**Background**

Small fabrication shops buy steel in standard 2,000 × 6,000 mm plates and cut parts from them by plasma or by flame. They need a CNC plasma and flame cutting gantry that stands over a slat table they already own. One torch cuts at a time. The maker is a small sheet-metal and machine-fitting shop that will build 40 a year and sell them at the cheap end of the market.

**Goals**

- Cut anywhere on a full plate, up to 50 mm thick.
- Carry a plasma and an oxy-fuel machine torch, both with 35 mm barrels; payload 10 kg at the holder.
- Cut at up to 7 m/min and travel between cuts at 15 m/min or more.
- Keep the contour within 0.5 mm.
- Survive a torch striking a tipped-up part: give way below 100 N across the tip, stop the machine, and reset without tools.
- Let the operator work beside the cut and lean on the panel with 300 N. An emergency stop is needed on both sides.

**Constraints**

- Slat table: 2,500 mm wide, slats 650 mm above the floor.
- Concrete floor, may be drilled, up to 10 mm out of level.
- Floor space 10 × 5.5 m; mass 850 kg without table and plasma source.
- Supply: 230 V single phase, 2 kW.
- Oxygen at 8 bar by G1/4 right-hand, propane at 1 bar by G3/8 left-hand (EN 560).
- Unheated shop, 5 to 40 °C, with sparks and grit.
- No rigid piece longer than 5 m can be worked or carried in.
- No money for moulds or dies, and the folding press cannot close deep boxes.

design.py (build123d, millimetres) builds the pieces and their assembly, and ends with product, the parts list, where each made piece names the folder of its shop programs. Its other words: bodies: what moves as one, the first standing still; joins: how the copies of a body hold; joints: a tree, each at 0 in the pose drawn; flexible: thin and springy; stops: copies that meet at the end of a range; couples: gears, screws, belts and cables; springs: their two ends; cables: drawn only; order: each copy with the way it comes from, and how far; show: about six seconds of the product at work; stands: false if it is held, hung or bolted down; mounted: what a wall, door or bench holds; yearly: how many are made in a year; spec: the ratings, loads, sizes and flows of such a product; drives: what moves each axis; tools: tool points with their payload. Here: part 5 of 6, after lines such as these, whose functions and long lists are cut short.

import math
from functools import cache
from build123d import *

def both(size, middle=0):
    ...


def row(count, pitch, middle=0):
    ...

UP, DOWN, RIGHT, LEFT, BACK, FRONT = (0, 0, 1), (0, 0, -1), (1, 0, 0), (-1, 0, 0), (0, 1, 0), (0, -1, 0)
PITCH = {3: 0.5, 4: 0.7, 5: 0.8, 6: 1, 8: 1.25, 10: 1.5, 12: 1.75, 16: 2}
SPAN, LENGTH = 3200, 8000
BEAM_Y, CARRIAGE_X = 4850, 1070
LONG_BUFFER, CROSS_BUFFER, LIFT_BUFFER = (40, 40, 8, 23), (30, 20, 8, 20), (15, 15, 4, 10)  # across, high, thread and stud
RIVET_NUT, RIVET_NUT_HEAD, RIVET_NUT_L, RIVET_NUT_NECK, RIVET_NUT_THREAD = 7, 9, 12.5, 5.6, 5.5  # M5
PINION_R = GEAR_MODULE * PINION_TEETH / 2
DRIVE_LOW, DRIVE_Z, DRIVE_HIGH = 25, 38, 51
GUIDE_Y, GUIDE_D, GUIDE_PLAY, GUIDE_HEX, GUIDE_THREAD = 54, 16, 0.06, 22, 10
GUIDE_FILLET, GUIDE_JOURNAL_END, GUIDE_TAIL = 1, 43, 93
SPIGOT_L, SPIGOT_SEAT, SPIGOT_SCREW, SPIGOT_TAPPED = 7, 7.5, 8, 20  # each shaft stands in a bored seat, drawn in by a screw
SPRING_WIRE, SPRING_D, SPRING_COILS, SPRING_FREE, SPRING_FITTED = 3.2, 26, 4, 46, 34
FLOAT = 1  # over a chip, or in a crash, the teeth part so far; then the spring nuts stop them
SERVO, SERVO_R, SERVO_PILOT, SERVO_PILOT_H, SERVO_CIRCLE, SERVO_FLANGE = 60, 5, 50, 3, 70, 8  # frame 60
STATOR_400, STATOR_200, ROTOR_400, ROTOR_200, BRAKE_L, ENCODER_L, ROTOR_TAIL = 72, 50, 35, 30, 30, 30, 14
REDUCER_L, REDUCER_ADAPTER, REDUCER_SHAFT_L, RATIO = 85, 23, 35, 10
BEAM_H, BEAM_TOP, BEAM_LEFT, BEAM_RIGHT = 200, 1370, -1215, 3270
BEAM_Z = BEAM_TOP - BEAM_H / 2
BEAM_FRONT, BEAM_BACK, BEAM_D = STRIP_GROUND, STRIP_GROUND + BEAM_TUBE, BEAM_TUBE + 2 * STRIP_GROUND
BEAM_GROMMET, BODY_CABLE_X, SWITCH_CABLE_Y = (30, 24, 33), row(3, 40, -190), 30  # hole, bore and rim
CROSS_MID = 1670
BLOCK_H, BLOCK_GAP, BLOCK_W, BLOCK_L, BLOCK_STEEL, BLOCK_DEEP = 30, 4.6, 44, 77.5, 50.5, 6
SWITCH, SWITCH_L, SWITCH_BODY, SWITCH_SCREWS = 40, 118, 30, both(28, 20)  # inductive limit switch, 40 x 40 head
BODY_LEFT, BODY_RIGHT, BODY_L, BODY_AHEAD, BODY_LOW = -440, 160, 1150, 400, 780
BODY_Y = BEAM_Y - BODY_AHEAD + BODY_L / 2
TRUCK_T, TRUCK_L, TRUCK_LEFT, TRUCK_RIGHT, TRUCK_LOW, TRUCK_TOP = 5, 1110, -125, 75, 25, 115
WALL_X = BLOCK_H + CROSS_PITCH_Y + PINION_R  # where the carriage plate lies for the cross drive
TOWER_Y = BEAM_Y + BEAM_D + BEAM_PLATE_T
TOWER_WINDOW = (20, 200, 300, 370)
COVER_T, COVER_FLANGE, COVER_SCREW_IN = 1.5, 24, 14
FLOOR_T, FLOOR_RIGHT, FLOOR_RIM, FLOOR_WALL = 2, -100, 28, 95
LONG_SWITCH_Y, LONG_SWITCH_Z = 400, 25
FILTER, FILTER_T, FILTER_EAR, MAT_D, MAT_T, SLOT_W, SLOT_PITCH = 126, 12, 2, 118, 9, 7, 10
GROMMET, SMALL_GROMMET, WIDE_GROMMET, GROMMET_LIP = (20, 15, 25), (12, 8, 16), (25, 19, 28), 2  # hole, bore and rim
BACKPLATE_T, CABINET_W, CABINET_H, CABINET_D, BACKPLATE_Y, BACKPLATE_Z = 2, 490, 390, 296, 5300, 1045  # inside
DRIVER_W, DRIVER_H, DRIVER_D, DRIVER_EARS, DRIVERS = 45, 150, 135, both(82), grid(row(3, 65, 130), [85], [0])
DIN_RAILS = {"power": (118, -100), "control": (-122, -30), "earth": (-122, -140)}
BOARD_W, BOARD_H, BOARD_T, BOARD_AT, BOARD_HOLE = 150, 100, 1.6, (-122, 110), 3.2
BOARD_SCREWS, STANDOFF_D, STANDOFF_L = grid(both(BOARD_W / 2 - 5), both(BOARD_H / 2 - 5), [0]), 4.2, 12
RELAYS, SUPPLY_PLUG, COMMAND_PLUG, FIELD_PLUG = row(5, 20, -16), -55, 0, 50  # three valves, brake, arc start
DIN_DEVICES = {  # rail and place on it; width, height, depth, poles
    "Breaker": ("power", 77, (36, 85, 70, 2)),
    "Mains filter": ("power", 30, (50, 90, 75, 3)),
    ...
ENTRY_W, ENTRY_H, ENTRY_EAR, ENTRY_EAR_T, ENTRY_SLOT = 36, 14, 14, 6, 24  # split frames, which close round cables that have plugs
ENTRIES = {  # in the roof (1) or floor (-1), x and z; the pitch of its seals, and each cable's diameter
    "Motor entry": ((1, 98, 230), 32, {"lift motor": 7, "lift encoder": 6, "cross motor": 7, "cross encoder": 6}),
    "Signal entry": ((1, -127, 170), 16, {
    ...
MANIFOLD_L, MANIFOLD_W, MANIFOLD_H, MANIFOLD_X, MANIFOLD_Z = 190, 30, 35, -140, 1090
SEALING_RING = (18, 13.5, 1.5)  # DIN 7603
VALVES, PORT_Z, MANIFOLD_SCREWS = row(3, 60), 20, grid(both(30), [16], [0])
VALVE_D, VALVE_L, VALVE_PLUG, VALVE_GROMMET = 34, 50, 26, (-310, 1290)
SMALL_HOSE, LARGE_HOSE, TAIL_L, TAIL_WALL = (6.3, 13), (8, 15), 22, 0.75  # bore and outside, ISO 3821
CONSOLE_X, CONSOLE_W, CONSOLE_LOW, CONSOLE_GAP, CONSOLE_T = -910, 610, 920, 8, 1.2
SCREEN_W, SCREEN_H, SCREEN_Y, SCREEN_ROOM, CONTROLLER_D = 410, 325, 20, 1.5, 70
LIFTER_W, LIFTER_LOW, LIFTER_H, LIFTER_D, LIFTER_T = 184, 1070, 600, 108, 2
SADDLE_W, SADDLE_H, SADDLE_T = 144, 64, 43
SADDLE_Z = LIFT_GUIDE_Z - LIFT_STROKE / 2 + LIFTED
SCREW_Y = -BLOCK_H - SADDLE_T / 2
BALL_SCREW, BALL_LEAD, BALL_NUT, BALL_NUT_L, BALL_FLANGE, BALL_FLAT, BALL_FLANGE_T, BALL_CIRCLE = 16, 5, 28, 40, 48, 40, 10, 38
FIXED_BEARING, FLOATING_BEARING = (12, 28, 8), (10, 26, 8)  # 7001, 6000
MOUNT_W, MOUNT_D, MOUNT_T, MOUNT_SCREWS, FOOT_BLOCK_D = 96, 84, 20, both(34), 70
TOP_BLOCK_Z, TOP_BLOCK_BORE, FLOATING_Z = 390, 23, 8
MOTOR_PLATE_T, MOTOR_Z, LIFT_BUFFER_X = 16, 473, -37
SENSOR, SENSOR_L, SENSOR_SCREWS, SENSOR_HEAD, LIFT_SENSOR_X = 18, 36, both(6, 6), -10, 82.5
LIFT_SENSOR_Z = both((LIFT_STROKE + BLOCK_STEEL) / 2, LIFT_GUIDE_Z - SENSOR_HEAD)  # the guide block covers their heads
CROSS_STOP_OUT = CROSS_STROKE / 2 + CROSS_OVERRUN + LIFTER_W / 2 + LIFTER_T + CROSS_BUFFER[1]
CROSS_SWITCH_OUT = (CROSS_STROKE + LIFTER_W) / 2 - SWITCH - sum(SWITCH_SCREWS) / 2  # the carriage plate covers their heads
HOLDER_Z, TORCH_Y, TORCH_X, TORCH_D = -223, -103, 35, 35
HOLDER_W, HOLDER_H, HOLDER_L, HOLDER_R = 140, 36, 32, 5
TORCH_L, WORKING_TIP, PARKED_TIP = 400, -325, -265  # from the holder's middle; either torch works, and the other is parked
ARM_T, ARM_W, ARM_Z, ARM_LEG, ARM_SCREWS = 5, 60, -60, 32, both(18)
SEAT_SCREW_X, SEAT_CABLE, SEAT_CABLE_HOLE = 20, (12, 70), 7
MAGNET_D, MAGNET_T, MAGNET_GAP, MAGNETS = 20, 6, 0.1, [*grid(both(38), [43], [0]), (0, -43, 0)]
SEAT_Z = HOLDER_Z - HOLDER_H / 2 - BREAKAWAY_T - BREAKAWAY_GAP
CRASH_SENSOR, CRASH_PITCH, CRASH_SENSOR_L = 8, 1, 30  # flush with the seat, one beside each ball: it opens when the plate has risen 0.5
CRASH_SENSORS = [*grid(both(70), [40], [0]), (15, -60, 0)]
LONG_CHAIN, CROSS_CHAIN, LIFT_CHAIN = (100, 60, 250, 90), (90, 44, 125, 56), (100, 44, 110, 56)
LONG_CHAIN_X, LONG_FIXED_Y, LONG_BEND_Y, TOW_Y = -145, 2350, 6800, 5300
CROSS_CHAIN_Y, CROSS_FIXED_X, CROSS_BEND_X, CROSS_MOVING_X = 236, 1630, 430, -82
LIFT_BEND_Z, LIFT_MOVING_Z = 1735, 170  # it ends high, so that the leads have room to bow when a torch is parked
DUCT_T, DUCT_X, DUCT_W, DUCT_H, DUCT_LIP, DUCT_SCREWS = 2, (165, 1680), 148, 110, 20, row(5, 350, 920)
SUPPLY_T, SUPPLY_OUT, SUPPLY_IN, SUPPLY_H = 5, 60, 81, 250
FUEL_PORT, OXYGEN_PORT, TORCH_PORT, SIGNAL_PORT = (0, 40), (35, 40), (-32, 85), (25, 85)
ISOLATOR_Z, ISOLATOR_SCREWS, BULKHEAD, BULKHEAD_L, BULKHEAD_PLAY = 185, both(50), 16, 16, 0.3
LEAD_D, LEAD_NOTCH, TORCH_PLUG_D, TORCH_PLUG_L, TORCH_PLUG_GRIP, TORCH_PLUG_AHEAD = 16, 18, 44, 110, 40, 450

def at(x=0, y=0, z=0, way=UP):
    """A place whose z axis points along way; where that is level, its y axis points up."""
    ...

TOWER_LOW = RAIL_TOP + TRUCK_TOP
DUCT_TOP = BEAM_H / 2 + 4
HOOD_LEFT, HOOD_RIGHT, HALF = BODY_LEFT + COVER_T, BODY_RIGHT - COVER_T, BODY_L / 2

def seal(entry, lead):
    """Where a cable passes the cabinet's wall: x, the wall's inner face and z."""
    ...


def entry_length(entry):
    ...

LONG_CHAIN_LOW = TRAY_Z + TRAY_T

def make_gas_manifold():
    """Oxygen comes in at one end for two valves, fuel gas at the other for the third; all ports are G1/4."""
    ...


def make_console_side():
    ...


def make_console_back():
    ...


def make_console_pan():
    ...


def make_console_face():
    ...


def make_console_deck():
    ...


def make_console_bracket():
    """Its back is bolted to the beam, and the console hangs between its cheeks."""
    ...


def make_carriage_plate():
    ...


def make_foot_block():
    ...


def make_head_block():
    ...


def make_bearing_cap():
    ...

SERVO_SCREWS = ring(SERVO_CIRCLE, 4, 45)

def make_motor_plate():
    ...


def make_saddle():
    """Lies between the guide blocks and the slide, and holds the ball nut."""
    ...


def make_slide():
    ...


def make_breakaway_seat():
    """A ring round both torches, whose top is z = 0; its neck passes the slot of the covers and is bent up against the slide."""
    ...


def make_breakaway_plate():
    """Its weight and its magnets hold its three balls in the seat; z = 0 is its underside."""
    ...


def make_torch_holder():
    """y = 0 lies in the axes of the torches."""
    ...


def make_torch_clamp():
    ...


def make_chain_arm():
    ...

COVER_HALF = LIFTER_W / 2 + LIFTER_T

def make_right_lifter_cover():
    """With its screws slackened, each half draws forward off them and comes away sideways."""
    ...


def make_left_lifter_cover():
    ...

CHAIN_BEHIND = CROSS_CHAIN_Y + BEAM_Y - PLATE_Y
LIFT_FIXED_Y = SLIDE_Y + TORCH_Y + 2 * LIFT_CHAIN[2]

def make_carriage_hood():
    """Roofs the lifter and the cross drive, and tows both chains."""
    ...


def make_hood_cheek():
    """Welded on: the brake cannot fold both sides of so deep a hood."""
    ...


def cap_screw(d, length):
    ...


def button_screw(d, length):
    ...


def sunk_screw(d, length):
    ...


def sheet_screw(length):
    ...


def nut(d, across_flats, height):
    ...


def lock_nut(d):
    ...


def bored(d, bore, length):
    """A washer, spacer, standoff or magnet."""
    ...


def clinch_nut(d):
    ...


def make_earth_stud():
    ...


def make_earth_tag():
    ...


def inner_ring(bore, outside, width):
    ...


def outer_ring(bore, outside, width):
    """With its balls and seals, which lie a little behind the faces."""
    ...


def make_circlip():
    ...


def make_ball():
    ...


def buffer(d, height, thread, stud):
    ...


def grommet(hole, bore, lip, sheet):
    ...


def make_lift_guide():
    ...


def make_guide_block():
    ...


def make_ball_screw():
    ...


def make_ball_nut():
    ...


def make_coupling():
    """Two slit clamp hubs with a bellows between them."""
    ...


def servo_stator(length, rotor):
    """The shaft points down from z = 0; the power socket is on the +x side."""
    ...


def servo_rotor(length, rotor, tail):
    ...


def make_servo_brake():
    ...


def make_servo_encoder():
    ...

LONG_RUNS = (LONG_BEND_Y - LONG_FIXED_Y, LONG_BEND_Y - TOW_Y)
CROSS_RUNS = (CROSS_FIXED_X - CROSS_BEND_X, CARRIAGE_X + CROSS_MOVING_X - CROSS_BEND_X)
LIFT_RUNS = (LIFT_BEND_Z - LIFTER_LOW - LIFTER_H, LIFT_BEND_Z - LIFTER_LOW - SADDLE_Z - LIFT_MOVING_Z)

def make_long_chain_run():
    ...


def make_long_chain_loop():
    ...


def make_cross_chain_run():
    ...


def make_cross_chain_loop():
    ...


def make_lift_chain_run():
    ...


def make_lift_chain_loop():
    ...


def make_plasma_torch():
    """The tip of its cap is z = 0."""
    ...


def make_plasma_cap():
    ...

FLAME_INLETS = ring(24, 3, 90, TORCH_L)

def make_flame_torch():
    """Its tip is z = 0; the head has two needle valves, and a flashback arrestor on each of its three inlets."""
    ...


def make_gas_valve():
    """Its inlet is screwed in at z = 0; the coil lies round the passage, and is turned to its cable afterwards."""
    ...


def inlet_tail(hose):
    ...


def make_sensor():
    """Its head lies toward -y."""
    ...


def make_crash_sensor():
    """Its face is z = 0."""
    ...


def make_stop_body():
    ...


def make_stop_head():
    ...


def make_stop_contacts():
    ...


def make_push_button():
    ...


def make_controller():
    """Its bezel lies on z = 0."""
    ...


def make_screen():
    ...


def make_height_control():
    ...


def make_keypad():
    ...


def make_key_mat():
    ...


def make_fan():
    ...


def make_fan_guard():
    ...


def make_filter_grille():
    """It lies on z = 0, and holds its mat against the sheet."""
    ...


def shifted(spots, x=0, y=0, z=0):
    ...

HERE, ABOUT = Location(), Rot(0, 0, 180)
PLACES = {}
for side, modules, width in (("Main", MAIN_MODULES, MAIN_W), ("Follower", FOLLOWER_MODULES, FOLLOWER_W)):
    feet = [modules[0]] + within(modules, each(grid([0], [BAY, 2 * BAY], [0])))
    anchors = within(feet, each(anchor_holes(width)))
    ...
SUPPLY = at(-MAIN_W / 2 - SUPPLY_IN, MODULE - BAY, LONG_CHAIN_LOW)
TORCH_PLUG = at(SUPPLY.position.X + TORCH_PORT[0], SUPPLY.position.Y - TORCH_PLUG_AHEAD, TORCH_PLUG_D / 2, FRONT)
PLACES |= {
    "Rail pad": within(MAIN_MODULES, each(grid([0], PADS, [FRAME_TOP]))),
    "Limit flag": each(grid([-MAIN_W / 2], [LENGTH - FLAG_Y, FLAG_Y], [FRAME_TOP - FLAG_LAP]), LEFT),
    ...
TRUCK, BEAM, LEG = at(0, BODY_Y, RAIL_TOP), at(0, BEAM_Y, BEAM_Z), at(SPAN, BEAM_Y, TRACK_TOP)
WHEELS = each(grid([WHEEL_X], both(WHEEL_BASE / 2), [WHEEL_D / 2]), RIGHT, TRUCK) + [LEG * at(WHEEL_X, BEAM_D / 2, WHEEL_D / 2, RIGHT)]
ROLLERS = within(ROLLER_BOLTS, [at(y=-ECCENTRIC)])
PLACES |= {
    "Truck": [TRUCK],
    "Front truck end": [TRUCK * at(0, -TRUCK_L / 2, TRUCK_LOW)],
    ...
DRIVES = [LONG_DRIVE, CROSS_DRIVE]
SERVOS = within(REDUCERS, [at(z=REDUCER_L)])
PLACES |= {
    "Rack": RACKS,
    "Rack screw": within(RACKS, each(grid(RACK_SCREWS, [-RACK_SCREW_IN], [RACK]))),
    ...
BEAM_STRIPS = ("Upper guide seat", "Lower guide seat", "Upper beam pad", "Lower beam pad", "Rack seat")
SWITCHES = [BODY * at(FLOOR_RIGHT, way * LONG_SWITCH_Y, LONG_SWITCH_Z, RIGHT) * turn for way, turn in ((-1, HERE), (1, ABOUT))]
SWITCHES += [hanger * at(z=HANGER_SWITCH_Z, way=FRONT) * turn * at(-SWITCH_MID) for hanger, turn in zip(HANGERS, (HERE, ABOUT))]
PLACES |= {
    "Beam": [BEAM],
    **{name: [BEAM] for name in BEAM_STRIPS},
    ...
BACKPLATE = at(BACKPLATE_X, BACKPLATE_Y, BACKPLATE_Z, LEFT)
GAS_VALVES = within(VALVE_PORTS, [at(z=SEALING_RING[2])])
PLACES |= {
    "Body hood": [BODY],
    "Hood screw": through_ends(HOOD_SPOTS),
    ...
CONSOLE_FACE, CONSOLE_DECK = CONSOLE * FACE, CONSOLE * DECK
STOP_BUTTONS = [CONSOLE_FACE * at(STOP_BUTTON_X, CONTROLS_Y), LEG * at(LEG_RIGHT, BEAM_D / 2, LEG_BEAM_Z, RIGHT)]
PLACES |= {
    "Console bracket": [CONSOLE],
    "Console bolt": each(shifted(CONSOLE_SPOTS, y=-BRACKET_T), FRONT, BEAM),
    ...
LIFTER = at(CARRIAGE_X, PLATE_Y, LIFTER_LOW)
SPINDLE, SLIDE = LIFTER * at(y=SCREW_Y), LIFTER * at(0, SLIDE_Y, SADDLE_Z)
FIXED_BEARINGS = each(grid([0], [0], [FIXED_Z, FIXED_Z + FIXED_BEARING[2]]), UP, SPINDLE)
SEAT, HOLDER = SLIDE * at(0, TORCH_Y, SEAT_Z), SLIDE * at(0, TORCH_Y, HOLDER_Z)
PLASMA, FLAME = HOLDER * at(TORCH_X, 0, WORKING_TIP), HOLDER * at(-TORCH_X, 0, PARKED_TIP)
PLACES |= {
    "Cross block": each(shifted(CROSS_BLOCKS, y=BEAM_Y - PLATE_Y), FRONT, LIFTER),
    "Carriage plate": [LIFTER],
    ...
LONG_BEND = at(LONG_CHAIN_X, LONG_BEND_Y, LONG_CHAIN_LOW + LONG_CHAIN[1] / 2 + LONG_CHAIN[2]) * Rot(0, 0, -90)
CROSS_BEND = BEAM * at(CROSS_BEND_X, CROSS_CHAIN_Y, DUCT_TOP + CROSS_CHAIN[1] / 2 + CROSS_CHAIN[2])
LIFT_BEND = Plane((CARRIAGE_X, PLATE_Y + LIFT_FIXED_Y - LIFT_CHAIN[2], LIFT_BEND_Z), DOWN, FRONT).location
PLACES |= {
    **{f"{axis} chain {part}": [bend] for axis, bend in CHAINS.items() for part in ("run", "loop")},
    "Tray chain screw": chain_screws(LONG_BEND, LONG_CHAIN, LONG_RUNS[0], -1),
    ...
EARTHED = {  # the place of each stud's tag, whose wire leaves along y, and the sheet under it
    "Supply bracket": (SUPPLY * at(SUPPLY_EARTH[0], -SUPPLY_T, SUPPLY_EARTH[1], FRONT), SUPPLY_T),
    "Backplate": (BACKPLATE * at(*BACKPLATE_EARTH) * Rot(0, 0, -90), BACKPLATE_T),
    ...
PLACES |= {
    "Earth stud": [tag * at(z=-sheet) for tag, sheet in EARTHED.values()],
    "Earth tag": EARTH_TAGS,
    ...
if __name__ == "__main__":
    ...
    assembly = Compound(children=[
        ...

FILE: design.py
        *[place * cap_screw(3, 8) for place in PLACES["Board screw"]],  # Board screw
        *[place * make_earth_stud() for place in PLACES["Earth stud"]],  # Earth stud
        *[place * make_earth_tag() for place in PLACES["Earth tag"]],  # Earth tag
        *[place * lock_nut(6) for place in PLACES["Earth nut"]],  # Earth nut
        *[place * make_gas_manifold() for place in PLACES["Gas manifold"]],  # Gas manifold
        *[place * clinch_nut(6) for place in PLACES["Hood clinch nut"]],  # Hood clinch nut
        *[place * cap_screw(6, 40) for place in PLACES["Manifold screw"]],  # Manifold screw
        *[place * make_gas_valve() for place in PLACES["Gas valve"]],  # Gas valve
        *[place * bored(*SEALING_RING) for place in PLACES["Sealing ring"]],  # Sealing ring
        *[place * grommet(*GROMMET, COVER_T) for place in PLACES["Hood grommet"]],  # Hood grommet
        *[place * inlet_tail(LARGE_HOSE) for place in PLACES["Hose tail"]],  # Hose tail
        *[place * inlet_tail(SMALL_HOSE) for place in PLACES["Fuel tail"]],  # Fuel tail
        *[place * make_console_bracket() for place in PLACES["Console bracket"]],  # Console bracket
        *[place * button_screw(6, 12) for place in PLACES["Console bolt"]],  # Console bolt
        *[place * make_console_side() for place in PLACES["Console side"]],  # Console side
        *[place * make_console_back() for place in PLACES["Console back"]],  # Console back
        *[place * make_console_pan() for place in PLACES["Console pan"]],  # Console pan
        *[place * clinch_nut(6) for place in PLACES["Console clinch nut"]],  # Console clinch nut
        *[place * button_screw(6, 10) for place in PLACES["Cheek screw"]],  # Cheek screw
        *[place * grommet(*WIDE_GROMMET, CONSOLE_T) for place in PLACES["Console grommet"]],  # Console grommet
        *[place * make_console_face() for place in PLACES["Console face"]],  # Console face
        *[place * make_console_deck() for place in PLACES["Console deck"]],  # Console deck
        *[place * sheet_screw(9.5) for place in PLACES["Console screw"]],  # Console screw
        *[place * make_controller() for place in PLACES["Controller"]],  # Controller
        *[place * make_screen() for place in PLACES["Screen"]],  # Screen
        *[place * make_height_control() for place in PLACES["Height control"]],  # Height control
        *[place * sheet_screw(13) for place in PLACES["Face screw"]],  # Face screw
        *[place * make_keypad() for place in PLACES["Keypad"]],  # Keypad
        *[place * make_key_mat() for place in PLACES["Key mat"]],  # Key mat
        *[place * sheet_screw(13) for place in PLACES["Keypad screw"]],  # Keypad screw
        *[place * make_stop_body() for place in PLACES["Stop button"]],  # Stop button
        *[place * make_stop_head() for place in PLACES["Stop head"]],  # Stop head
        *[place * bored(29, 22, 6) for place in PLACES["Stop nut"]],  # Stop nut
        *[place * make_stop_contacts() for place in PLACES["Stop contacts"]],  # Stop contacts
        *[place * make_push_button() for place in PLACES["Start button"]],  # Start button
        *[place * make_push_button() for place in PLACES["Pause button"]],  # Pause button
        *[place * bored(29, 22, 6) for place in PLACES["Button nut"]],  # Button nut
        *[place * make_fan() for place in PLACES["Fan"]],  # Fan
        *[place * make_fan_guard() for place in PLACES["Fan guard"]],  # Fan guard
        *[place * button_screw(4, 40) for place in PLACES["Fan screw"]],  # Fan screw
        *[place * lock_nut(4) for place in PLACES["Fan nut"]],  # Fan nut
        *[place * make_filter_grille() for place in PLACES["Filter grille"]],  # Filter grille
        *[place * bored(MAT_D, 0, MAT_T) for place in PLACES["Filter mat"]],  # Filter mat
        *[place * button_screw(4, 10) for place in PLACES["Filter screw"]],  # Filter screw
        *[place * lock_nut(4) for place in PLACES["Filter nut"]],  # Filter nut
        *[place * make_guide_block() for place in PLACES["Cross block"]],  # Cross block
        *[place * make_carriage_plate() for place in PLACES["Carriage plate"]],  # Carriage plate
        *[place * cap_screw(5, 12) for place in PLACES["Cross block screw"]],  # Cross block screw
        *[place * make_lift_guide() for place in PLACES["Lift guide"]],  # Lift guide
        *[place * cap_screw(5, 20) for place in PLACES["Lift guide screw"]],  # Lift guide screw
        *[place * make_guide_block() for place in PLACES["Lift block"]],  # Lift block
        *[place * make_foot_block() for place in PLACES["Foot block"]],  # Foot block
        *[place * make_head_block() for place in PLACES["Head block"]],  # Head block
        *[place * make_motor_plate() for place in PLACES["Motor plate"]],  # Motor plate
        *[place * cap_screw(6, 25) for place in PLACES["Mount screw"]],  # Mount screw
        *[place * buffer(*LIFT_BUFFER) for place in PLACES["Lift buffer"]],  # Lift buffer
        *[place * make_ball_screw() for place in PLACES["Ball screw"]],  # Ball screw
        *[place * make_ball_nut() for place in PLACES["Ball nut"]],  # Ball nut
        *[place * button_screw(5, 20) for place in PLACES["Ball nut screw"]],  # Ball nut screw
        *[place * outer_ring(*FLOATING_BEARING) for place in PLACES["Floating bearing outer"]],  # Floating bearing outer
        *[place * inner_ring(*FLOATING_BEARING) for place in PLACES["Floating bearing inner"]],  # Floating bearing inner
        *[place * make_circlip() for place in PLACES["Circlip"]],  # Circlip
        *[place * outer_ring(*FIXED_BEARING) for place in PLACES["Fixed bearing outer"]],  # Fixed bearing outer
        *[place * inner_ring(*FIXED_BEARING) for place in PLACES["Fixed bearing inner"]],  # Fixed bearing inner
        *[place * nut(12, 18, 8) for place in PLACES["Bearing nut"]],  # Bearing nut
        *[place * make_bearing_cap() for place in PLACES["Bearing cap"]],  # Bearing cap
        *[place * cap_screw(4, 12) for place in PLACES["Bearing cap screw"]],  # Bearing cap screw
        *[place * make_coupling() for place in PLACES["Coupling"]],  # Coupling
        *[place * servo_stator(STATOR_200, ROTOR_200) for place in PLACES["Lift stator"]],  # Lift stator
        *[place * servo_rotor(STATOR_200, ROTOR_200, BRAKE_L + ROTOR_TAIL) for place in PLACES["Lift rotor"]],  # Lift rotor
        *[place * make_servo_brake() for place in PLACES["Lift brake"]],  # Lift brake
        *[place * make_servo_encoder() for place in PLACES["Lift encoder"]],  # Lift encoder
        *[place * cap_screw(5, 20) for place in PLACES["Lift servo screw"]],  # Lift servo screw
        *[place * make_sensor() for place in PLACES["Lift sensor"]],  # Lift sensor
        *[place * cap_screw(3, 25) for place in PLACES["Lift sensor screw"]],  # Lift sensor screw
        *[place * make_earth_tag() for place in PLACES["Carriage earth tag"]],  # Carriage earth tag
        *[place * cap_screw(6, 10) for place in PLACES["Carriage earth screw"]],  # Carriage earth screw
        *[place * make_left_lifter_cover() for place in PLACES["Left lifter cover"]],  # Left lifter cover
        *[place * make_right_lifter_cover() for place in PLACES["Right lifter cover"]],  # Right lifter cover
        *[place * button_screw(4, 10) for place in PLACES["Lifter cover screw"]],  # Lifter cover screw
        *[place * make_carriage_hood() for place in PLACES["Carriage hood"]],  # Carriage hood
        *[place * make_hood_cheek() for place in PLACES["Hood cheek"]],  # Hood cheek
        *[place * button_screw(4, 12) for place in PLACES["Carriage hood screw"]],  # Carriage hood screw
        *[place * make_saddle() for place in PLACES["Saddle"]],  # Saddle
        *[place * make_slide() for place in PLACES["Slide"]],  # Slide
        *[place * cap_screw(5, 60) for place in PLACES["Slide screw"]],  # Slide screw
        *[place * make_breakaway_seat() for place in PLACES["Breakaway seat"]],  # Breakaway seat
        *[place * button_screw(6, 20) for place in PLACES["Seat screw"]],  # Seat screw
        *[place * bored(MAGNET_D, 4, MAGNET_T) for place in PLACES["Magnet"]],  # Magnet
        *[place * button_screw(4, 10) for place in PLACES["Magnet screw"]],  # Magnet screw
        *[place * make_crash_sensor() for place in PLACES["Crash sensor"]],  # Crash sensor
        *[place * nut(CRASH_SENSOR, 13, 4) for place in PLACES["Crash sensor nut"]],  # Crash sensor nut
        *[place * make_chain_arm() for place in PLACES["Chain arm"]],  # Chain arm
        *[place * button_screw(5, 16) for place in PLACES["Chain arm screw"]],  # Chain arm screw
        *[place * make_breakaway_plate() for place in PLACES["Breakaway plate"]],  # Breakaway plate
        *[place * make_ball() for place in PLACES["Ball"]],  # Ball
        *[place * sunk_screw(6, 20) for place in PLACES["Holder screw"]],  # Holder screw
        *[place * make_torch_holder() for place in PLACES["Torch holder"]],  # Torch holder
        *[place * make_torch_clamp() for place in PLACES["Torch clamp"]],  # Torch clamp
        *[place * cap_screw(6, 35) for place in PLACES["Clamp screw"]],  # Clamp screw
        *[place * make_plasma_torch() for place in PLACES["Plasma torch"]],  # Plasma torch
        *[place * make_plasma_cap() for place in PLACES["Plasma cap"]],  # Plasma cap
        *[place * make_flame_torch() for place in PLACES["Flame torch"]],  # Flame torch
        *[place * make_long_chain_run() for place in PLACES["Long chain run"]],  # Long chain run
        *[place * make_long_chain_loop() for place in PLACES["Long chain loop"]],  # Long chain loop
        *[place * make_cross_chain_run() for place in PLACES["Cross chain run"]],  # Cross chain run
        *[place * make_cross_chain_loop() for place in PLACES["Cross chain loop"]],  # Cross chain loop
        *[place * make_lift_chain_run() for place in PLACES["Lift chain run"]],  # Lift chain run
        *[place * make_lift_chain_loop() for place in PLACES["Lift chain loop"]],  # Lift chain loop
        *[place * sheet_screw(13) for place in PLACES["Tray chain screw"]],  # Tray chain screw
        *[place * button_screw(5, 16) for place in PLACES["Tow chain screw"]],  # Tow chain screw
        *[place * lock_nut(5) for place in PLACES["Tow chain nut"]],  # Tow chain nut
        *[place * sheet_screw(13) for place in PLACES["Duct chain screw"]],  # Duct chain screw
        *[place * button_screw(5, 16) for place in PLACES["Cross chain screw"]],  # Cross chain screw
        *[place * lock_nut(5) for place in PLACES["Cross chain nut"]],  # Cross chain nut
        *[place * sheet_screw(13) for place in PLACES["Lift chain screw"]],  # Lift chain screw
        *[place * button_screw(5, 10) for place in PLACES["Arm chain screw"]],  # Arm chain screw
    ])


# ---------------------------------------------------------------- the product

S235, DC01, GALVANISED, WEAR = "mild steel S235", "steel DC01", "galvanised steel DX51D", "wear steel 450 HB"
C45, FREE_CUTTING, CASE_STEEL = "steel C45", "free-cutting steel 11SMnPb30", "case-hardening steel 16MnCr5"
ALUMINIUM, SHEET_ALUMINIUM = "aluminium 6061-T6", "aluminium 5052-H32"
GREY, PALE, BLUE, BLUE_PAINT = "#c9cfc8 paint", "#d3d8d0 paint", "#1f52a8 paint", "#1f52a8 paint"
ANODISED, DARK, BLACKENED, BLACK = "aluminium", "#2a2a2e paint", "blackened steel", "black plastic"

SERVO_400 = "AC servo motor frame 60, high inertia 0.75 kg cm2, 230 V 400 W, 1.27 N m, 3000 rpm, 17 bit encoder"
SERVO_200 = "AC servo motor frame 60, 230 V 200 W, 0.64 N m, 3000 rpm, 17 bit encoder, brake 24 V 7 W"

REDUCER_NAME = "planetary reducer frame 60, square flange 76, 10 to 1, 15 N m rated, 30 N m peak, 1600 N radial, sealed, with clamp hub"
BALL_SCREW_NAME = "ball screw and nut 16 x 5, thread 378 long, 13.5 kN, ends machined to order"
CROSS_GUIDE_NAME = "profile rail and carriages 20, standard, 2570 long, 17.8 kN"
LIFT_GUIDE_NAME = "profile rail and carriage 20, standard, 366 long, 17.8 kN"
FIXED_BEARING_NAME = "angular contact ball bearing 7001, 12 x 28 x 8, sealed"
BUSH_NAME = "flanged plain bush 16 x 18 x 12, flange 24, plastic"
STOP_NAME = "emergency stop, mushroom head 40, for a 22 mm hole, 2 NC 240 V 3 A"
ISOLATOR_NAME = "enclosed isolator 2 pole 230 V, with residual current breaker C16 30 mA and cord gland"
VALVE_NAME = "coaxial solenoid gas valve G1/4, tail 6.3, 10 bar, 24 V 8 W, with turnable coil, cleaned for oxygen"
OXYGEN_UNION_NAME = "bulkhead oxygen union EN 560 G1/4 right-hand, tail 8, with lock nut and check valve, cleaned for oxygen"
FUEL_UNION_NAME = "bulkhead fuel gas union EN 560 G3/8 left-hand, tail 6.3, with lock nut and check valve"
HINGE_NAME = "weld-on bullet hinge 12 x 60, 30 kg a pair"
FILTER_NAME = "filter grille with mat, for a 120 fan, IP54"
CRASH_SENSOR_NAME = "inductive sensor M8 x 1 x 30, flush, 1.5 mm, 24 V PNP NO"
CONTROLLER_NAME = "CNC cutting controller with 20 inch screen, 24 V 40 W"
KEYPAD_NAME = "operator keypad 500 x 220, 5 V USB"
LONG_CHAIN_NAME, CROSS_CHAIN_NAME, LIFT_CHAIN_NAME = [
    f"drag chain {width} x {height}, R{radius}, with two dividers, end brackets and strain relief"
    for width, height, radius, _ in (LONG_CHAIN, CROSS_CHAIN, LIFT_CHAIN)
]
PLASMA_NAME = "plasma machine torch 35 x 400, 125 A, air cooled, on a screened lead of 20 m"


def thread(outside, d, pitch, start, end):
    return {"male": outside, "d": d, "pitch": pitch, "from": list(start), "to": list(end)}


def male(d, pitch, length):
    return [thread(True, d, pitch, (0, 0, 0), (0, 0, -length))]


def tapped(d, spots, rise, pitch=None):
    return [thread(False, d, pitch or PITCH[d], (x, y, z), (x, y, z + rise)) for x, y, z in spots]


def made(folder, material, finish, threads=()):
    return {"folder": folder, "material": material, "finish": finish} | ({"threads": threads} if threads else {})


def standard(name):
    return {"bought": name}


def unit(name, material, finish, grams, threads=()):
    return {"bought": name, "material": material, "finish": finish, "grams": grams} | ({"threads": threads} if threads else {})


def soft_grommet(name, grams):
    """It is folded to go into its hole."""
    return {**unit(name, "rubber", "black rubber", grams), "flexible": True}


def entry_name(entry):
    return f"split cable entry frame {entry_length(entry)} x {ENTRY_SLOT}, with seals for {len(ENTRIES[entry][2])} cables, IP54"


def rubber_buffer(d, height, size, stud, grams):
    return unit(f"rubber buffer {d} x {height} with steel stud M{size}", "rubber", "black rubber", grams, male(size, PITCH[size], stud))


EARTH_TAG = unit("ring terminal M6, 4 mm2", "copper", "tin", 2)
RIVET_NUT_THREADS = tapped(5, [(0, 0, -RIVET_NUT_L)], RIVET_NUT_THREAD)
REDUCER_THREADS = tapped(5, shifted(SERVO_SCREWS, z=REDUCER_L), -11)
GUIDE_SHAFT_THREADS = [
    thread(True, GUIDE_THREAD, PITCH[GUIDE_THREAD], (0, 0, -GUIDE_JOURNAL_END), (0, 0, -GUIDE_TAIL)),
    *tapped(SPIGOT_SCREW, [(0, 0, WALL_X + SPIGOT_L)], -SPIGOT_TAPPED),
]

ALL, FIRST, SECOND = (0, 1), (0, 2), (1, 2)


def copies(*names, share=ALL):
    """The copies of these pieces; share (k, n) takes the k-th of n equal shares of each."""
    part, parts = share
    return [f"{name}-{k + 1}" for name in names for k in range(len(PLACES[name])) if k * parts // len(PLACES[name]) == part]


def earth_point(*sheets, names=("Earth stud", "Earth tag", "Earth nut")):
    return [f"{name}-{list(EARTHED).index(sheet) + 1}" for sheet in sheets for name in names]


def place_of(copy):
    name, number = copy.rsplit("-", 1)
    return PLACES[name][int(number) - 1]


def point(place, spot=(0, 0, 0)):
    return [round(size, 3) + 0 for size in (place * Pos(*spot)).position]


def heading(place, way=UP):
    return [round(size, 5) + 0 for size in (place * Pos(*way)).position - place.position]


# ---- bodies

AXES = {"long": FIRST, "cross": SECOND}
WHEEL_NAMES = ["front wheel", "rear wheel", "follower wheel"]
ROLLER_NAMES = [f"guide roller {k + 1}" for k in range(len(ROLLERS))]
DRIVE_MOUNT = ("Guide shaft", "Spigot screw", "Mesh spring", "Spring nut", "Spring lock nut")

bodies = {
    "frame": copies("Main low chord"),
    "bridge": copies(
        "Truck", "Front truck end", "Rear truck end", "Beam bracket", "Bracket cheek", "Beam plate", "Diagonal brace", "Outrigger",
        "Wheel bearing inner", "Bearing spacer", "Axle", "Axle sleeve", "Axle washer", "Axle nut",
        "Eccentric", "Roller inner", "Keeper", "Roller screw", "Wiper", "Wiper plate", "Wiper screw", "Drive wall", "Drive wall screw",
        "Beam", *BEAM_STRIPS, "Datum pin", "Beam dowel", "Diamond pin", "Beam bolt", "Beam cap", "Beam cap screw", "Cross guide", "Cross guide screw",
        "Cross stop", "Cross stop screw", "Cross buffer", "Cross buffer nut", "Switch hanger", "Hanger screw", "Limit switch",
        "Limit switch screw", "Limit switch nut", "Beam grommet", "Lead trough", "Chain shelf", "Duct screw",
        "Long chain loop", "Cross chain run", "Duct chain screw", "Follower leg", "Leg bolt", "Leg cover", "Leg cover screw",
        "Leg clinch nut", "Door clinch nut", "Bracket clinch nut", "Fan guard", "Fan nut", "Tow chain nut", "Sealing ring",
        "Body hood", "Hood screw", "Body floor", "Floor screw", "Floor grommet", "Switch grommet", "Floor clinch nut", "Tow bracket",
        "Tow screw", "Tow chain screw", "Outer side", "Inner side", "Side screw", "Service door", "Door screw", "Fan", "Fan screw",
        "Backplate", "Backplate spacer", "Backplate screw", "Servo drive", "Servo drive screw", "Mounting rail", "Mounting rail screw",
        *DIN_DEVICES, "Standoff", "Relay board", "Board screw", "Cabinet wall", "Door gasket", *ENTRIES, "Entry screw",
        "Hinge pin", "Hinge ring", "Hinge socket", "Door handle", "Handle screw", "Filter grille", "Filter mat", "Filter screw", "Filter nut",
        "Gas manifold", "Hood clinch nut", "Manifold screw", "Gas valve", "Hood grommet", "Hose tail", "Fuel tail",
        "Console bracket", "Console bolt", "Console side", "Console back", "Console pan", "Console clinch nut", "Cheek screw",
        "Console grommet", "Console face", "Console deck", "Console screw", "Controller", "Screen", "Height control", "Face screw",
        "Keypad", "Key mat", "Keypad screw", "Stop button", "Stop head", "Stop nut", "Stop contacts", "Start button", "Pause button",
        "Button nut",
    ) + copies(*DRIVE_MOUNT, share=FIRST) + copies("Rack", "Rack screw", share=(3, 4)) + earth_point(*list(EARTHED)[1:]),
    "carriage": copies(
        "Cross block", "Carriage plate", "Cross block screw", "Lift guide", "Lift guide screw", "Foot block", "Head block",
        "Motor plate", "Mount screw", "Lift buffer", "Floating bearing outer", "Fixed bearing outer", "Bearing cap",
        "Bearing cap screw", "Lift stator", "Lift brake", "Lift encoder", "Lift servo screw", "Lift sensor", "Lift sensor screw",
        "Left lifter cover", "Right lifter cover", "Lifter cover screw", "Carriage hood", "Hood cheek", "Carriage hood screw",
        "Carriage earth tag", "Carriage earth screw", "Cross chain screw", "Cross chain nut", "Cross chain loop", "Lift chain run",
        "Lift chain screw",
    ) + copies(*DRIVE_MOUNT, share=SECOND),
    "lift screw": copies("Ball screw", "Floating bearing inner", "Circlip", "Fixed bearing inner", "Bearing nut", "Coupling", "Lift rotor"),
    "slide": copies(
        "Lift block", "Saddle", "Ball nut", "Ball nut screw", "Slide", "Slide screw", "Magnet", "Crash sensor", "Crash sensor nut",
        "Breakaway seat", "Seat screw", "Chain arm", "Chain arm screw", "Arm chain screw", "Breakaway plate", "Ball", "Holder screw", "Torch holder", "Torch clamp",
        "Clamp screw", "Magnet screw", "Plasma torch", "Plasma cap", "Flame torch", "Lift chain loop",
    ),
    **{name: copies("Wheel", "Wheel bearing outer", share=(k, 3)) for k, name in enumerate(WHEEL_NAMES)},
    **{name: copies("Roller outer", share=(k, 4)) for k, name in enumerate(ROLLER_NAMES)},
}
for axis, share in AXES.items():
    bodies[f"{axis} drive"] = copies(
        "Drive plate", "Front bush", "Rear bush", "Reducer housing", "Reducer bearing", "Reducer screw", "Servo stator",
        "Servo encoder", "Servo screw", "Guard screw", share=share,
    ) + copies(f"{axis.title()} guard")
    bodies[f"{axis} pinion"] = copies("Reducer carrier", "Reducer planet", "Key", "Pinion", "Pinion screw", share=share)
    bodies[f"{axis} rotor"] = copies("Servo rotor", "Reducer sun", share=share)


# ---- joins


def joined(how, firsts, seconds):
    return [[first, second, how] for first in firsts for second in seconds]


def paired(how, first, second):
    """Each copy of the second piece with as many of the first as fall to it."""
    count = len(PLACES[second])
    return [join for k in range(count) for join in joined(how, copies(first, share=(k, count)), copies(second, share=(k, count)))]


# Every screw and plain nut on the bridge goes in with medium threadlocker; the gas threads stay dry.
# Welds are MAG fillets, and TIG on the console, the cabinet and the carriage hood.
# Along the rail and the beam they are short stitches, by turns on both sides, so that these don't bow
joins = []
for side in ("Main", "Follower"):
    for piece in ("post", "joint post", "end plate"):
        joins += paired("weld", f"{side} {piece}", f"{side} top chord") + paired("weld", f"{side} {piece}", f"{side} low chord")
    joins += paired("weld", f"{side} foot plate", f"{side} low chord")
for first, second in (
    ("Rail pad", "Main top chord"), ("Limit flag", "Main top chord"), ("Rail web", "Rail foot"), ("Rail cap", "Rail web"),
    ("End stop", "Rail web"), ("End stop", "Rail cap"), ("Front truck end", "Truck"), ("Rear truck end", "Truck"),
    ("Outrigger", "Truck"), ("Beam bracket", "Truck"), ("Beam plate", "Beam bracket"), ("Diagonal brace", "Beam bracket"),
    ("Bracket cheek", "Truck"), ("Bracket cheek", "Beam bracket"), ("Bracket cheek", "Beam plate"), ("Hood cheek", "Carriage hood"),
    ("Diagonal brace", "Beam plate"), ("Beam plate", "Truck"), ("Chord cap", "Follower top chord"),
    ("Console side", "Console back"), ("Console side", "Console pan"),
    ("Cabinet wall", "Backplate"), ("Hinge pin", "Outer side"), ("Hinge socket", "Service door"), *[(name, "Beam") for name in BEAM_STRIPS],
):
    joins += paired("weld", first, second)
joins += joined("weld", ["Supply bracket-1"], ["Main post-3", "Main low chord-2"])
for first, second in (
    ("Wheel bearing outer", "Wheel"), ("Front bush", "Drive plate"), ("Rear bush", "Drive plate"), ("Rail head", "Head dowel"),
    ("Beam dowel", "Lower beam pad"), ("Diamond pin", "Lower beam pad"), ("Datum pin", "Upper guide seat"),
    ("Floor clinch nut", "Body floor"), ("Hood clinch nut", "Body hood"), ("Console clinch nut", "Console side"),
    ("Leg clinch nut", "Leg cover"), ("Door clinch nut", "Outer side"), ("Bracket clinch nut", "Beam bracket"),
    ("Standoff", "Backplate"), ("Ball", "Breakaway plate"),
):
    joins += paired("press", first, second)
joins += [[stud, f"{sheet}-1", "press"] for stud, sheet in zip(copies("Earth stud"), EARTHED)]
for first, second in (("Servo rotor", "Reducer sun"), ("Ball screw", "Coupling"), ("Lift rotor", "Coupling"), ("Door gasket", "Backplate")):
    joins += paired("clamp", first, second)
joins += [[f"{name}-1", f"Mounting rail-{list(DIN_RAILS).index(rail) + 1}", "clamp"] for name, (rail, _, _) in DIN_DEVICES.items()]
joins += [["Flame torch-1", "Torch clamp-1", "clamp"], ["Plasma torch-1", "Torch clamp-2", "clamp"]]
joins += paired("crimp", "Rivet nut", "Follower top chord")  # its neck is upset behind the wall
joins += paired("magnet", "Magnet", "Breakaway seat")

# ---- joints: each axis runs from buffer to buffer, 155, 30 and 13 past each limit switch

LONG_CLEAR, CROSS_CLEAR = LONG_BUFFER[1] + TRUCK_L / 2, CROSS_STOP_OUT - CROSS_BUFFER[1] - COVER_HALF
LIFT_CLEAR = LIFT_BUFFER[1] + SADDLE_H / 2
LONG_RANGE = [LONG_CLEAR - BODY_Y, LENGTH - LONG_CLEAR - BODY_Y]
CROSS_RANGE = both(CROSS_CLEAR, CROSS_MID - CARRIAGE_X)
LIFT_RANGE = [MOUNT_T + LIFT_CLEAR - SADDLE_Z, TOP_BLOCK_Z - LIFT_CLEAR - SADDLE_Z]


def slide(name, on, moves, place, way, travel):
    return {"name": name, "type": "slide", "on": on, "moves": moves, "at": point(place), "axis": heading(place, way), "range": travel}


def hinge(name, on, place):
    return {"name": name, "type": "hinge", "on": on, "moves": name, "at": point(place), "axis": heading(place)}


def stops_at(joint, travel, *pairs):
    return [{"joint": joint, "at": end, "between": list(pair)} for end, pair in zip(travel, pairs)]


def couple(follows, drive, ratio, between, **kind):
    return {"follows": follows, "drive": drive, "ratio": ratio, "between": between, **kind}


def rolling(radius):
    """Degrees for each mm."""
    return math.degrees(1 / radius)


joints = [
    slide("long", "frame", "bridge", TRUCK, BACK, LONG_RANGE),
    slide("cross", "bridge", "carriage", BEAM * at(CARRIAGE_X, -BLOCK_H / 2), RIGHT, CROSS_RANGE),
    slide("lift", "carriage", "slide", SPINDLE * at(z=SADDLE_Z), UP, LIFT_RANGE),
    hinge("lift screw", "carriage", FIXED_BEARINGS[0]),
    *[hinge(name, "bridge", wheel) for name, wheel in zip(WHEEL_NAMES, WHEELS)],
    *[hinge(name, "bridge", roller) for name, roller in zip(ROLLER_NAMES, ROLLERS)],
]
stops = [
    *stops_at("long", LONG_RANGE, ("Front truck end-1", "Long buffer-1"), ("Rear truck end-1", "Long buffer-2")),
    # the covers lie on the edges of the carriage plate, which takes the blow
    *stops_at("cross", CROSS_RANGE, ("Left lifter cover-1", "Cross buffer-1"), ("Right lifter cover-1", "Cross buffer-2")),
    *stops_at("lift", LIFT_RANGE, ("Saddle-1", "Lift buffer-1"), ("Saddle-1", "Lift buffer-2")),
]
couples = [
    couple("lift screw", "lift", -360 / BALL_LEAD, ["Ball screw-1", "Ball nut-1"], unit=True),
    couple("long pinion", "long", -rolling(PINION_R), ["Pinion-1", "Rack-2"]),  # it runs over all three long racks
    couple("cross pinion", "cross", -rolling(PINION_R), ["Pinion-2", "Rack-4"]),
]
springs = []
for (axis, share), drive, carrier, rack in zip(AXES.items(), DRIVES, ("bridge", "carriage"), ("Rack-2", "Rack-4")):
    plate = f"{axis} drive"
    joints += [
        slide(f"{axis} mesh", carrier, plate, drive * at(z=DRIVE_Z), LEFT, [0, FLOAT]),
        hinge(f"{axis} pinion", plate, drive * at(z=DRIVE_Z)),
        hinge(f"{axis} rotor", plate, drive * at(z=DRIVE_Z + REDUCER_L)),
    ]
    stops += stops_at(f"{axis} mesh", [0, FLOAT], [*copies("Pinion", share=share), rack], copies("Rear bush", "Spring nut", share=share)[::2])
    sun, planet = copies("Reducer sun", "Reducer planet", share=share)[:2]
    couples.append(couple(f"{axis} rotor", f"{axis} pinion", RATIO, [sun, planet], unit=True))
    for copy in copies("Mesh spring", share=share):
        springs.append({"copy": copy, "from": [plate, point(place_of(copy))], "to": [carrier, point(place_of(copy), (0, 0, SPRING_FITTED))]})

SERVO_400_NM, SERVO_200_NM, SERVO_RPM, OVERLOAD, GEAR_SHARE, RAPID = 1.27, 0.64, 3000, 3, 0.9, 333
RACK_FORCE = round(SERVO_400_NM * 1000 * RATIO * GEAR_SHARE / PINION_R)
LIFT_FORCE = round(SERVO_200_NM * 1000 * 2 * math.pi * GEAR_SHARE / BALL_LEAD)
drives = [
    # the peak is held to what the reducer bears
    *[
        {
            "joint": axis, "by": copies("Servo stator", "Servo rotor", share=share),
            "rated": RACK_FORCE, "peak": 2 * RACK_FORCE, "speed": RAPID, "brake": False,
        }
        for axis, share in AXES.items()
    ],
    {
        "joint": "lift", "by": ["Lift stator-1", "Lift rotor-1"],
        "rated": LIFT_FORCE, "peak": OVERLOAD * LIFT_FORCE, "speed": SERVO_RPM * BALL_LEAD / 60, "brake": True,
    },
]

# ---- cables and hoses
# Supply rails
#   230 V, 9 A (2 kW): isolator with C16 and 30 mA, long chain, and straight to the breaker C10; filter; then the contactor for the three
#     servo drives (2.8 A rated, 8.4 A peak each), and ahead of it the 24 V supply. It stays on the power rail and touches no terminal.
#   Earth: from the isolator to the frame's stud, and by the supply cable to the earth bar; from there a wire each to cabinet, truck,
#     hood, floor, both sides and door. The beam is bolted to the bare beam plate. The console's stud has the earth core of its
#     24 V cable, and the carriage plate that of the lift's motor cable.
#   24 V, 5 A from that supply to the two bars of the terminals, 4 A drawn: controller 1.7, height control 0.2, contactor 0.2,
#     three valves 1.0, brake 0.3, two fans 0.35, nine sensors and the relay coils 0.25.
#   Arc, 125 A: the torch's own lead runs unbroken from its plug, in a lane of its own in each chain and round the outside of the body.
#     The plasma source divides the arc's volts 50 to 1, so the signal socket (start, arc good, volts) carries 24 V at most.
# Loads and inputs
#   Long, cross and lift motor: servo drive 3, 2 and 1, by a screened motor cable (4 x 0.75 mm2) and an encoder cable each.
#     One bus cable leads from the controller to drive 1, and on from drive to drive.
#   Lift brake: relay K4 of the board, by its terminals and two more cores of the lift's motor cable.
#   Gas valves: relays K1 to K3, a cable each. Arc start: relay K5, by the signal cable.
#   Four limit switches, two lift sensors, and the three crash sensors in series: a cable each to a way of its own.
#     The command cable takes these, the five relays and the arc's signals to the controller and the height control.
#   Both stop buttons lie in series with the start button and the contactor's coil: either cuts the drives and the relay board,
#     so that the brake falls in, the valves shut and the arc goes out. Fans: a cable each, from the terminals and the controller.
#   The controller finds the plate by the lift motor's torque, at 100 N, after each change of torch too.
# Gases come at working pressure from the supply's regulators, and the flame is set by the torch's needle valves.
# Each hose ends in a crimped ferrule; cables are tied at both ends of each chain, and every 150 in the body

WAYS = {  # the terminals' ways that each cable takes, 30 of 32; a way has a clamp on each side, and 24 V and 0 V beneath
    "upper lift sensor": 1, "lower lift sensor": 1, "crash sensors": 1, "left switch": 1, "right switch": 1, "front switch": 1,
    "rear switch": 1, "relays": 5, "brake": 2, "arc signals": 6, "leg stop": 2, "command": 1, "console supply": 3, "contactor": 2,
    "door fan": 1, "24 V": 1,
}
BEND = 3.5  # diameters
POWER, SIGNAL, ENCODER, OXYGEN, FUEL, EARTH = [f"{colour} rubber" for colour in ("black", "grey", "green", "blue", "red", "yellow")]
LOOP_Z, HOSE_Z, TURN_UP_Z = LONG_CHAIN_LOW + LONG_CHAIN[1] / 2 + 2 * LONG_CHAIN[2], BODY_LOW - 14, BODY_LOW - 45
BELOW, WINDOW_Z, OVER_DEVICES = BODY_LOW + 32, TOWER_LOW + sum(TOWER_WINDOW[2:]) / 2 + 8, 125
BEHIND, IN_BEAM = BODY_Y + HALF + PORT_Z, BEAM_Y + BEAM_D / 2


def laid(body, d, corners, frame=HERE):
    """Straight from corner to corner, and bent round each."""
    spots = [Vector(corner) for corner in corners]
    ways = [(b - a).normalized() for a, b in zip(spots, spots[1:])]
    through = [(spots[0], ways[0])]
    for corner, before, after in zip(spots[1:], ways, ways[1:]):
        reach = BEND * d * math.tan(math.radians(before.get_angle(after)) / 2)
        through += [(corner - before * reach, before), (corner + after * reach, after)]
    return [[body, point(frame, spot), heading(frame, way)] for spot, way in through + [(spots[-1], ways[-1])]]


def carried(bend, size, runs, fixed, moving, side, out=0):
    """Through a drag chain, so far to the side of its middle and out from it."""
    radius = size[2] + out
    stations = [(fixed, runs[0], -radius, LEFT), (moving, 0, -radius, LEFT), (moving, -radius, 0, UP), (moving, 0, radius, RIGHT)]
    return [[body, point(bend, (x, side, z)), heading(bend, way)] for body, x, z, way in stations + [(moving, runs[1], radius, RIGHT)]]


def cable(d, finish, through):
    return {"d": d, "finish": finish, "through": through}


def wire(d, finish, *corners):
    return cable(d, finish, laid("bridge", d, corners))


def to_bridge(d, start, side, *corners):
    """From the corners at the supply bracket through the long chain, and on by the others."""
    chain = carried(LONG_BEND, LONG_CHAIN, LONG_RUNS, "frame", "bridge", side)
    return laid("frame", d, start, SUPPLY) + chain + laid("bridge", d, [chain[-1][1], *corners])[1:]


def from_port(port, y=BULKHEAD_L + TAIL_L - SUPPLY_T):
    return [(port[0], y, port[1]), (port[0], 50, port[1])]


def along_duct(side, out, x, z=None):
    """The corners from x along the duct and round its end."""
    y, mouth, turn = BEAM_Y + CROSS_CHAIN_Y + side, BEAM_Z + DUCT_TOP + CROSS_CHAIN[1] / 2, 58 - out
    end = DUCT_X[1] + 10 + turn
    return [(x, y, z or WINDOW_Z + out), (end, y, mouth - out - 2 * turn), (end, y, mouth - out), (CROSS_FIXED_X, y, mouth - out)]


def across(d, side, out, x, *corners):
    """Through the cross chain to x, and on by the corners, in the lifter's coordinates."""
    y, z = CHAIN_BEHIND + side, LIFTER_H - LIFTER_T - CROSS_CHAIN[1] / 2 + out
    chain = carried(CROSS_BEND, CROSS_CHAIN, CROSS_RUNS, "bridge", "carriage", side, out)
    return chain[1:] + laid("carriage", d, [(CROSS_MOVING_X, y, z), (x, y, z), *corners], LIFTER)[1:]


def to_slide(d, side, out, x):
    """Through the cross chain, over the carriage and through the lift chain."""
    rise = across(d, side, out, x, (x, LIFT_FIXED_Y, LIFTER_H - 46), (x, LIFT_FIXED_Y, LIFTER_H + 20))
    return rise + carried(LIFT_BEND, LIFT_CHAIN, LIFT_RUNS, "carriage", "slide", x)[1:]


def bowed(d, x, bow, torch, inlet):
    """From the lift chain's end to a torch, with slack for its 60 of travel in the clamp and for the breakaway."""
    top, end = (x, TORCH_Y, LIFT_MOVING_Z), point(SLIDE.inverse() * torch, inlet)
    middle = ((x + end[0]) / 2, TORCH_Y - bow, (top[2] + end[2]) / 2)
    return laid("slide", d, [top, (*top[:2], top[2] - 45), middle, (*end[:2], end[2] + 45), end], SLIDE)[1:]


# An end in the cabinet is its corners outward, in the cabinet's coordinates


def stub(start, side, d):
    return [start, (start[0], start[1] + side * (BEND * d + 1), start[2])]


def socket(drive, k):
    """On a servo drive: 0 mains, 1 motor, 2 encoder, 3 bus."""
    return [(DRIVERS[drive][0], DRIVERS[drive][1] + row(4, 34)[k], DRIVER_D + 12)]


def terminal(name, k, side, d=4):
    """The k-th upper (1) or lower (-1) terminal of a device on a rail."""
    rail, along_rail, (width, height, depth, poles) = DIN_DEVICES[name]
    x, y = DIN_RAILS[rail]
    return stub((x + along_rail + row(poles, width / poles)[k], y + side * height / 2, 0.6 * depth), side, d)


def way_of(lead, side, d=4):
    return terminal("Terminals", sum(list(WAYS.values())[:list(WAYS).index(lead)]), side, d)


def on_board(x, side, d=4):
    """A terminal at the relay board's upper (1) or lower (-1) edge."""
    return stub((BOARD_AT[0] + x, BOARD_AT[1] + side * (BOARD_H / 2 - 4), STANDOFF_L - BACKPLATE_T + BOARD_T + 4), side, d)


def in_cabinet(d, finish, *corners):
    return cable(d, finish, laid("bridge", d, corners, BACKPLATE))


def joining(d, finish, first, second, front=OVER_DEVICES):
    """Two ends, linked so far in front of the backplate."""
    return in_cabinet(d, finish, *first, (*first[-1][:2], front), (*second[-1][:2], front), *second[::-1])


def leaving(entry, lead, end, level):
    """The corners from an end out through the lead's seal, and up or down to this level."""
    x, wall, z = seal(entry, lead)
    forward = [(*end[-1][:2], OVER_DEVICES)] if wall < 0 and end[-1][2] < OVER_DEVICES else []
    return [point(BACKPLATE, corner) for corner in (*end, *forward, (x, end[-1][1], z), (x, level - BACKPLATE_Z, z))]


def into_beam(d, finish, lead, end, hole, rise, *corners):
    """Out of the cabinet's roof, over the diagonal brace and in at the beam's back, then on by the corners."""
    x, z, over = BODY_CABLE_X[hole], BEAM_Z + rise, WINDOW_Z + 25 + rise
    down = [(x, TOWER_Y + 140, over), (x, TOWER_Y + 45, z), (x, IN_BEAM, z)]
    return wire(d, finish, *leaving("Signal entry", lead, end, over), *down, *corners)


def behind(frame, x, y, depth, clear=140):
    """The corners out of the back of something in the console."""
    return [point(frame, (x, y, -depth)), point(frame, (x, y, -clear))]


def controller(x, y=-100):
    return behind(CONSOLE_FACE, x, y, CONTROLLER_D)


# the supply, the gases and the arc
LEAD_X, LEAD_Z, LEAD_TURN_X, HOSE_TURN_X, TURN_Y = -380, BEAM_TOP - 18, DUCT_X[0] + 45, DUCT_X[0] + 20, TOW_Y - 110
OXYGEN_TAIL, FUEL_TAIL = [point(PLACES[name][0], (0, 0, 6 + TAIL_L)) for name in ("Hose tail", "Fuel tail")]
PLUG_END = point(SUPPLY.inverse() * TORCH_PLUG, (0, 0, TORCH_PLUG_GRIP))
LEAD_START = [PLUG_END, (PLUG_END[0], PLUG_END[1] + TORCH_PLUG_GRIP + 100, PLUG_END[2]), *from_port(TORCH_PORT, -100)]


def doubled_back(side):
    x = LONG_CHAIN_X + side
    return [(x, TURN_Y, LOOP_Z), (x, TURN_Y, HOSE_Z), (x, TOW_Y + 60, HOSE_Z)]


def into_tail(tail, x, z):
    return [(x, BEHIND, z), (x, *tail[1:]), tail]


def up_to_cabinet(d, finish, start, side, lead, end, level):
    rise = leaving("Supply entry", lead, end, level)[::-1]
    return cable(d, finish, to_bridge(d, start, side, (LONG_CHAIN_X + side, *rise[0][1:]), *rise))


cables = [
    up_to_cabinet(9, POWER, from_port((0, ISOLATOR_Z), -SUPPLY_T), 22, "mains", terminal("Breaker", 1, 1, 9), LOOP_Z),
    up_to_cabinet(6, SIGNAL, from_port(SIGNAL_PORT), 37, "arc signals", way_of("arc signals", -1, 6), LOOP_Z + 15),
    cable(SMALL_HOSE[1], FUEL, to_bridge(
        SMALL_HOSE[1], from_port(FUEL_PORT), -15, *doubled_back(-15), *into_tail(FUEL_TAIL, FUEL_TAIL[0] - 50, TURN_UP_Z),
    )),
    cable(LARGE_HOSE[1], OXYGEN, to_bridge(
        LARGE_HOSE[1], from_port(OXYGEN_PORT), 2, *doubled_back(2), *[(LONG_CHAIN_X + 2, BEHIND, z) for z in (TURN_UP_Z, MANIFOLD_Z - 110)],
        *into_tail(OXYGEN_TAIL, OXYGEN_TAIL[0] + 55, MANIFOLD_Z - 110),
    )),
    cable(LEAD_D, POWER, to_bridge(
        LEAD_D, LEAD_START, -35, (LONG_CHAIN_X - 35, TURN_Y, LOOP_Z), *[(LEAD_X, y, TURN_UP_Z) for y in (TURN_Y, BEHIND)],
        *[(x, BEHIND, LEAD_Z) for x in (LEAD_X, LEAD_TURN_X)], *along_duct(31, 0, LEAD_TURN_X, LEAD_Z),
    ) + to_slide(LEAD_D, 31, 0, TORCH_X) + bowed(LEAD_D, TORCH_X, 45, PLASMA, (0, 0, TORCH_L))),
]
for k, (valve, inlet, finish, side, out) in enumerate(zip(GAS_VALVES, (2, 0, 1), (OXYGEN, OXYGEN, FUEL), (13, 13, -1), (-7, 7, 0))):
    top, z, x, d = point(valve, (0, 0, VALVE_L + TAIL_L)), WINDOW_Z + 15 * (k - 1), -7 - 14 * k, SMALL_HOSE[1]
    hose = laid("bridge", d, [top, (*top[:2], z), (HOSE_TURN_X, BEHIND, z), *along_duct(side, out, HOSE_TURN_X, z)])
    cables.append(cable(d, finish, hose + to_slide(d, side, out, x) + bowed(d, x, 120, FLAME, FLAME_INLETS[inlet])))
    plug, z = point(valve, (0, -VALVE_PLUG, VALVE_L - 8)), VALVE_GROMMET[1] + 5 * (1 - k)
    rise = leaving("Signal entry", f"valve {k + 1}", on_board(RELAYS[k], 1), z)
    cables.append(wire(4, POWER, *rise, (VALVE_GROMMET[0], plug[1], z), (*plug[:2], z), plug))

# motors and encoders
POWER_PLUG, ENCODER_PLUG, RISER_X = SERVO_FLANGE - 14, SERVO_FLANGE + 14, TRUCK_LEFT - 60
for k, (kind, d, finish, plug) in enumerate((("motor", 7, POWER, POWER_PLUG), ("encoder", 6, ENCODER, ENCODER_PLUG))):
    end = point(SERVOS[0], (SERVO / 2 + 7, 9, STATOR_400 + plug))
    drop, y = leaving("Supply entry", f"long {kind}", socket(2, k + 1), BELOW - 8), end[1] + 50 + 15 * k
    cables.append(wire(d, finish, *drop, (RISER_X, y, drop[-1][2]), (RISER_X, y, end[2]), (end[0], y, end[2]), end))
    cross_end = point(LIFTER.inverse() * SERVOS[1], (SERVO / 2 + 7, -9, STATOR_400 + plug))
    lift_end = (SERVO / 2 + 14, SCREW_Y, MOTOR_Z + STATOR_200 + k * BRAKE_L + plug)
    for axis, drive, side, out, x, end in (("cross", 1, -22, 11 * k - 12, -48, cross_end), ("lift", 0, -33, 9 * k - 11, 74, lift_end)):
        rise = leaving("Motor entry", f"{axis} {kind}", socket(drive, k + 1), WINDOW_Z + out)
        duct = laid("bridge", d, [*rise, *along_duct(side, out, RISER_X)])
        cables.append(cable(d, finish, duct + across(d, side, out, x, (x, *end[1:]), end)))


def to_sensor(lead, side, out):
    return laid("bridge", 4, [*leaving("Signal entry", lead, way_of(lead, 1), WINDOW_Z + out), *along_duct(side, out, RISER_X)])


def down_lifter(y, *zs):
    return [(LIFT_SENSOR_X, y, z) for z in zs]


def under_sensor(k, drop):
    """The corners out of a crash sensor's tail, in the seat's coordinates."""
    return [(*CRASH_SENSORS[k][:2], -CRASH_SENSOR_L - down) for down in (0, drop)]


# sensors, switches and stop buttons
CRASH_DROP = [(SEAT_CABLE[0], 0, LIFT_MOVING_Z - SEAT_Z), *[(SEAT_CABLE[0], y, ARM_Z - 12 - SEAT_Z) for y in (0, SEAT_CABLE[1])]]
cables += [
    cable(4, SIGNAL, to_sensor("upper lift sensor", -33, 4) + across(
        4, -33, 4, LIFT_SENSOR_X, *down_lifter(-SENSOR / 2, MOTOR_Z + 40, LIFT_SENSOR_Z[1] + SENSOR_L / 2),
    )),
    cable(4, SIGNAL, to_sensor("lower lift sensor", -33, 11) + across(
        4, -33, 11, LIFT_SENSOR_X, *down_lifter(-27, MOTOR_Z + 50, 140), *down_lifter(-SENSOR / 2, 110, LIFT_SENSOR_Z[0] + SENSOR_L / 2),
    )),
    cable(4, SIGNAL, to_sensor("crash sensors", -22, 9) + to_slide(4, -22, 9, SEAT_CABLE[0]) + laid(
        "slide", 4, [*CRASH_DROP, (*SEAT_CABLE, -CRASH_SENSOR_L - 15), *under_sensor(1, 15)[::-1]], SEAT,
    )[1:]),
    cable(4, SIGNAL, laid("slide", 4, [*under_sensor(1, 20), *under_sensor(0, 20)[::-1]], SEAT)),
    cable(4, SIGNAL, laid("slide", 4, [*under_sensor(0, 15), (-HOLDER_W / 2, -45, -CRASH_SENSOR_L - 15), *under_sensor(2, 15)[::-1]], SEAT)),
    into_beam(5, SIGNAL, "leg stop", way_of("leg stop", 1, 5), 2, 0, point(STOP_BUTTONS[1], (0, 0, -47))),
]
PLUG = (SWITCH_L - 1.5 * SWITCH + 16, 0, SWITCH_BODY / 2)
for k, (way, long, cross) in enumerate(((-1, "front switch", "left switch"), (1, "rear switch", "right switch"))):
    plug, y = point(SWITCHES[k], PLUG), BODY_Y + way * (LONG_SWITCH_Y - SWITCH_L - 20)
    drop = leaving("Supply entry", long, way_of(long, -1, 5), plug[2])
    cables.append(wire(5, SIGNAL, *drop, (FLOOR_RIGHT - 40, y, plug[2]), (plug[0], y, plug[2]), plug))
    plug, hole = point(SWITCHES[2 + k], PLUG), (CROSS_MID + way * (CROSS_SWITCH_OUT - SWITCH_L), BEAM_Y + SWITCH_CABLE_Y)
    rise = [plug, (plug[0] - way * 30, *plug[1:]), (*hole, plug[2] + 20), (*hole, BEAM_Z + 6 * way), (hole[0] - 100, IN_BEAM, BEAM_Z + 6 * way)]
    cables.append(into_beam(5, SIGNAL, cross, way_of(cross, 1, 5), 2, 6 * way, *rise[::-1]))
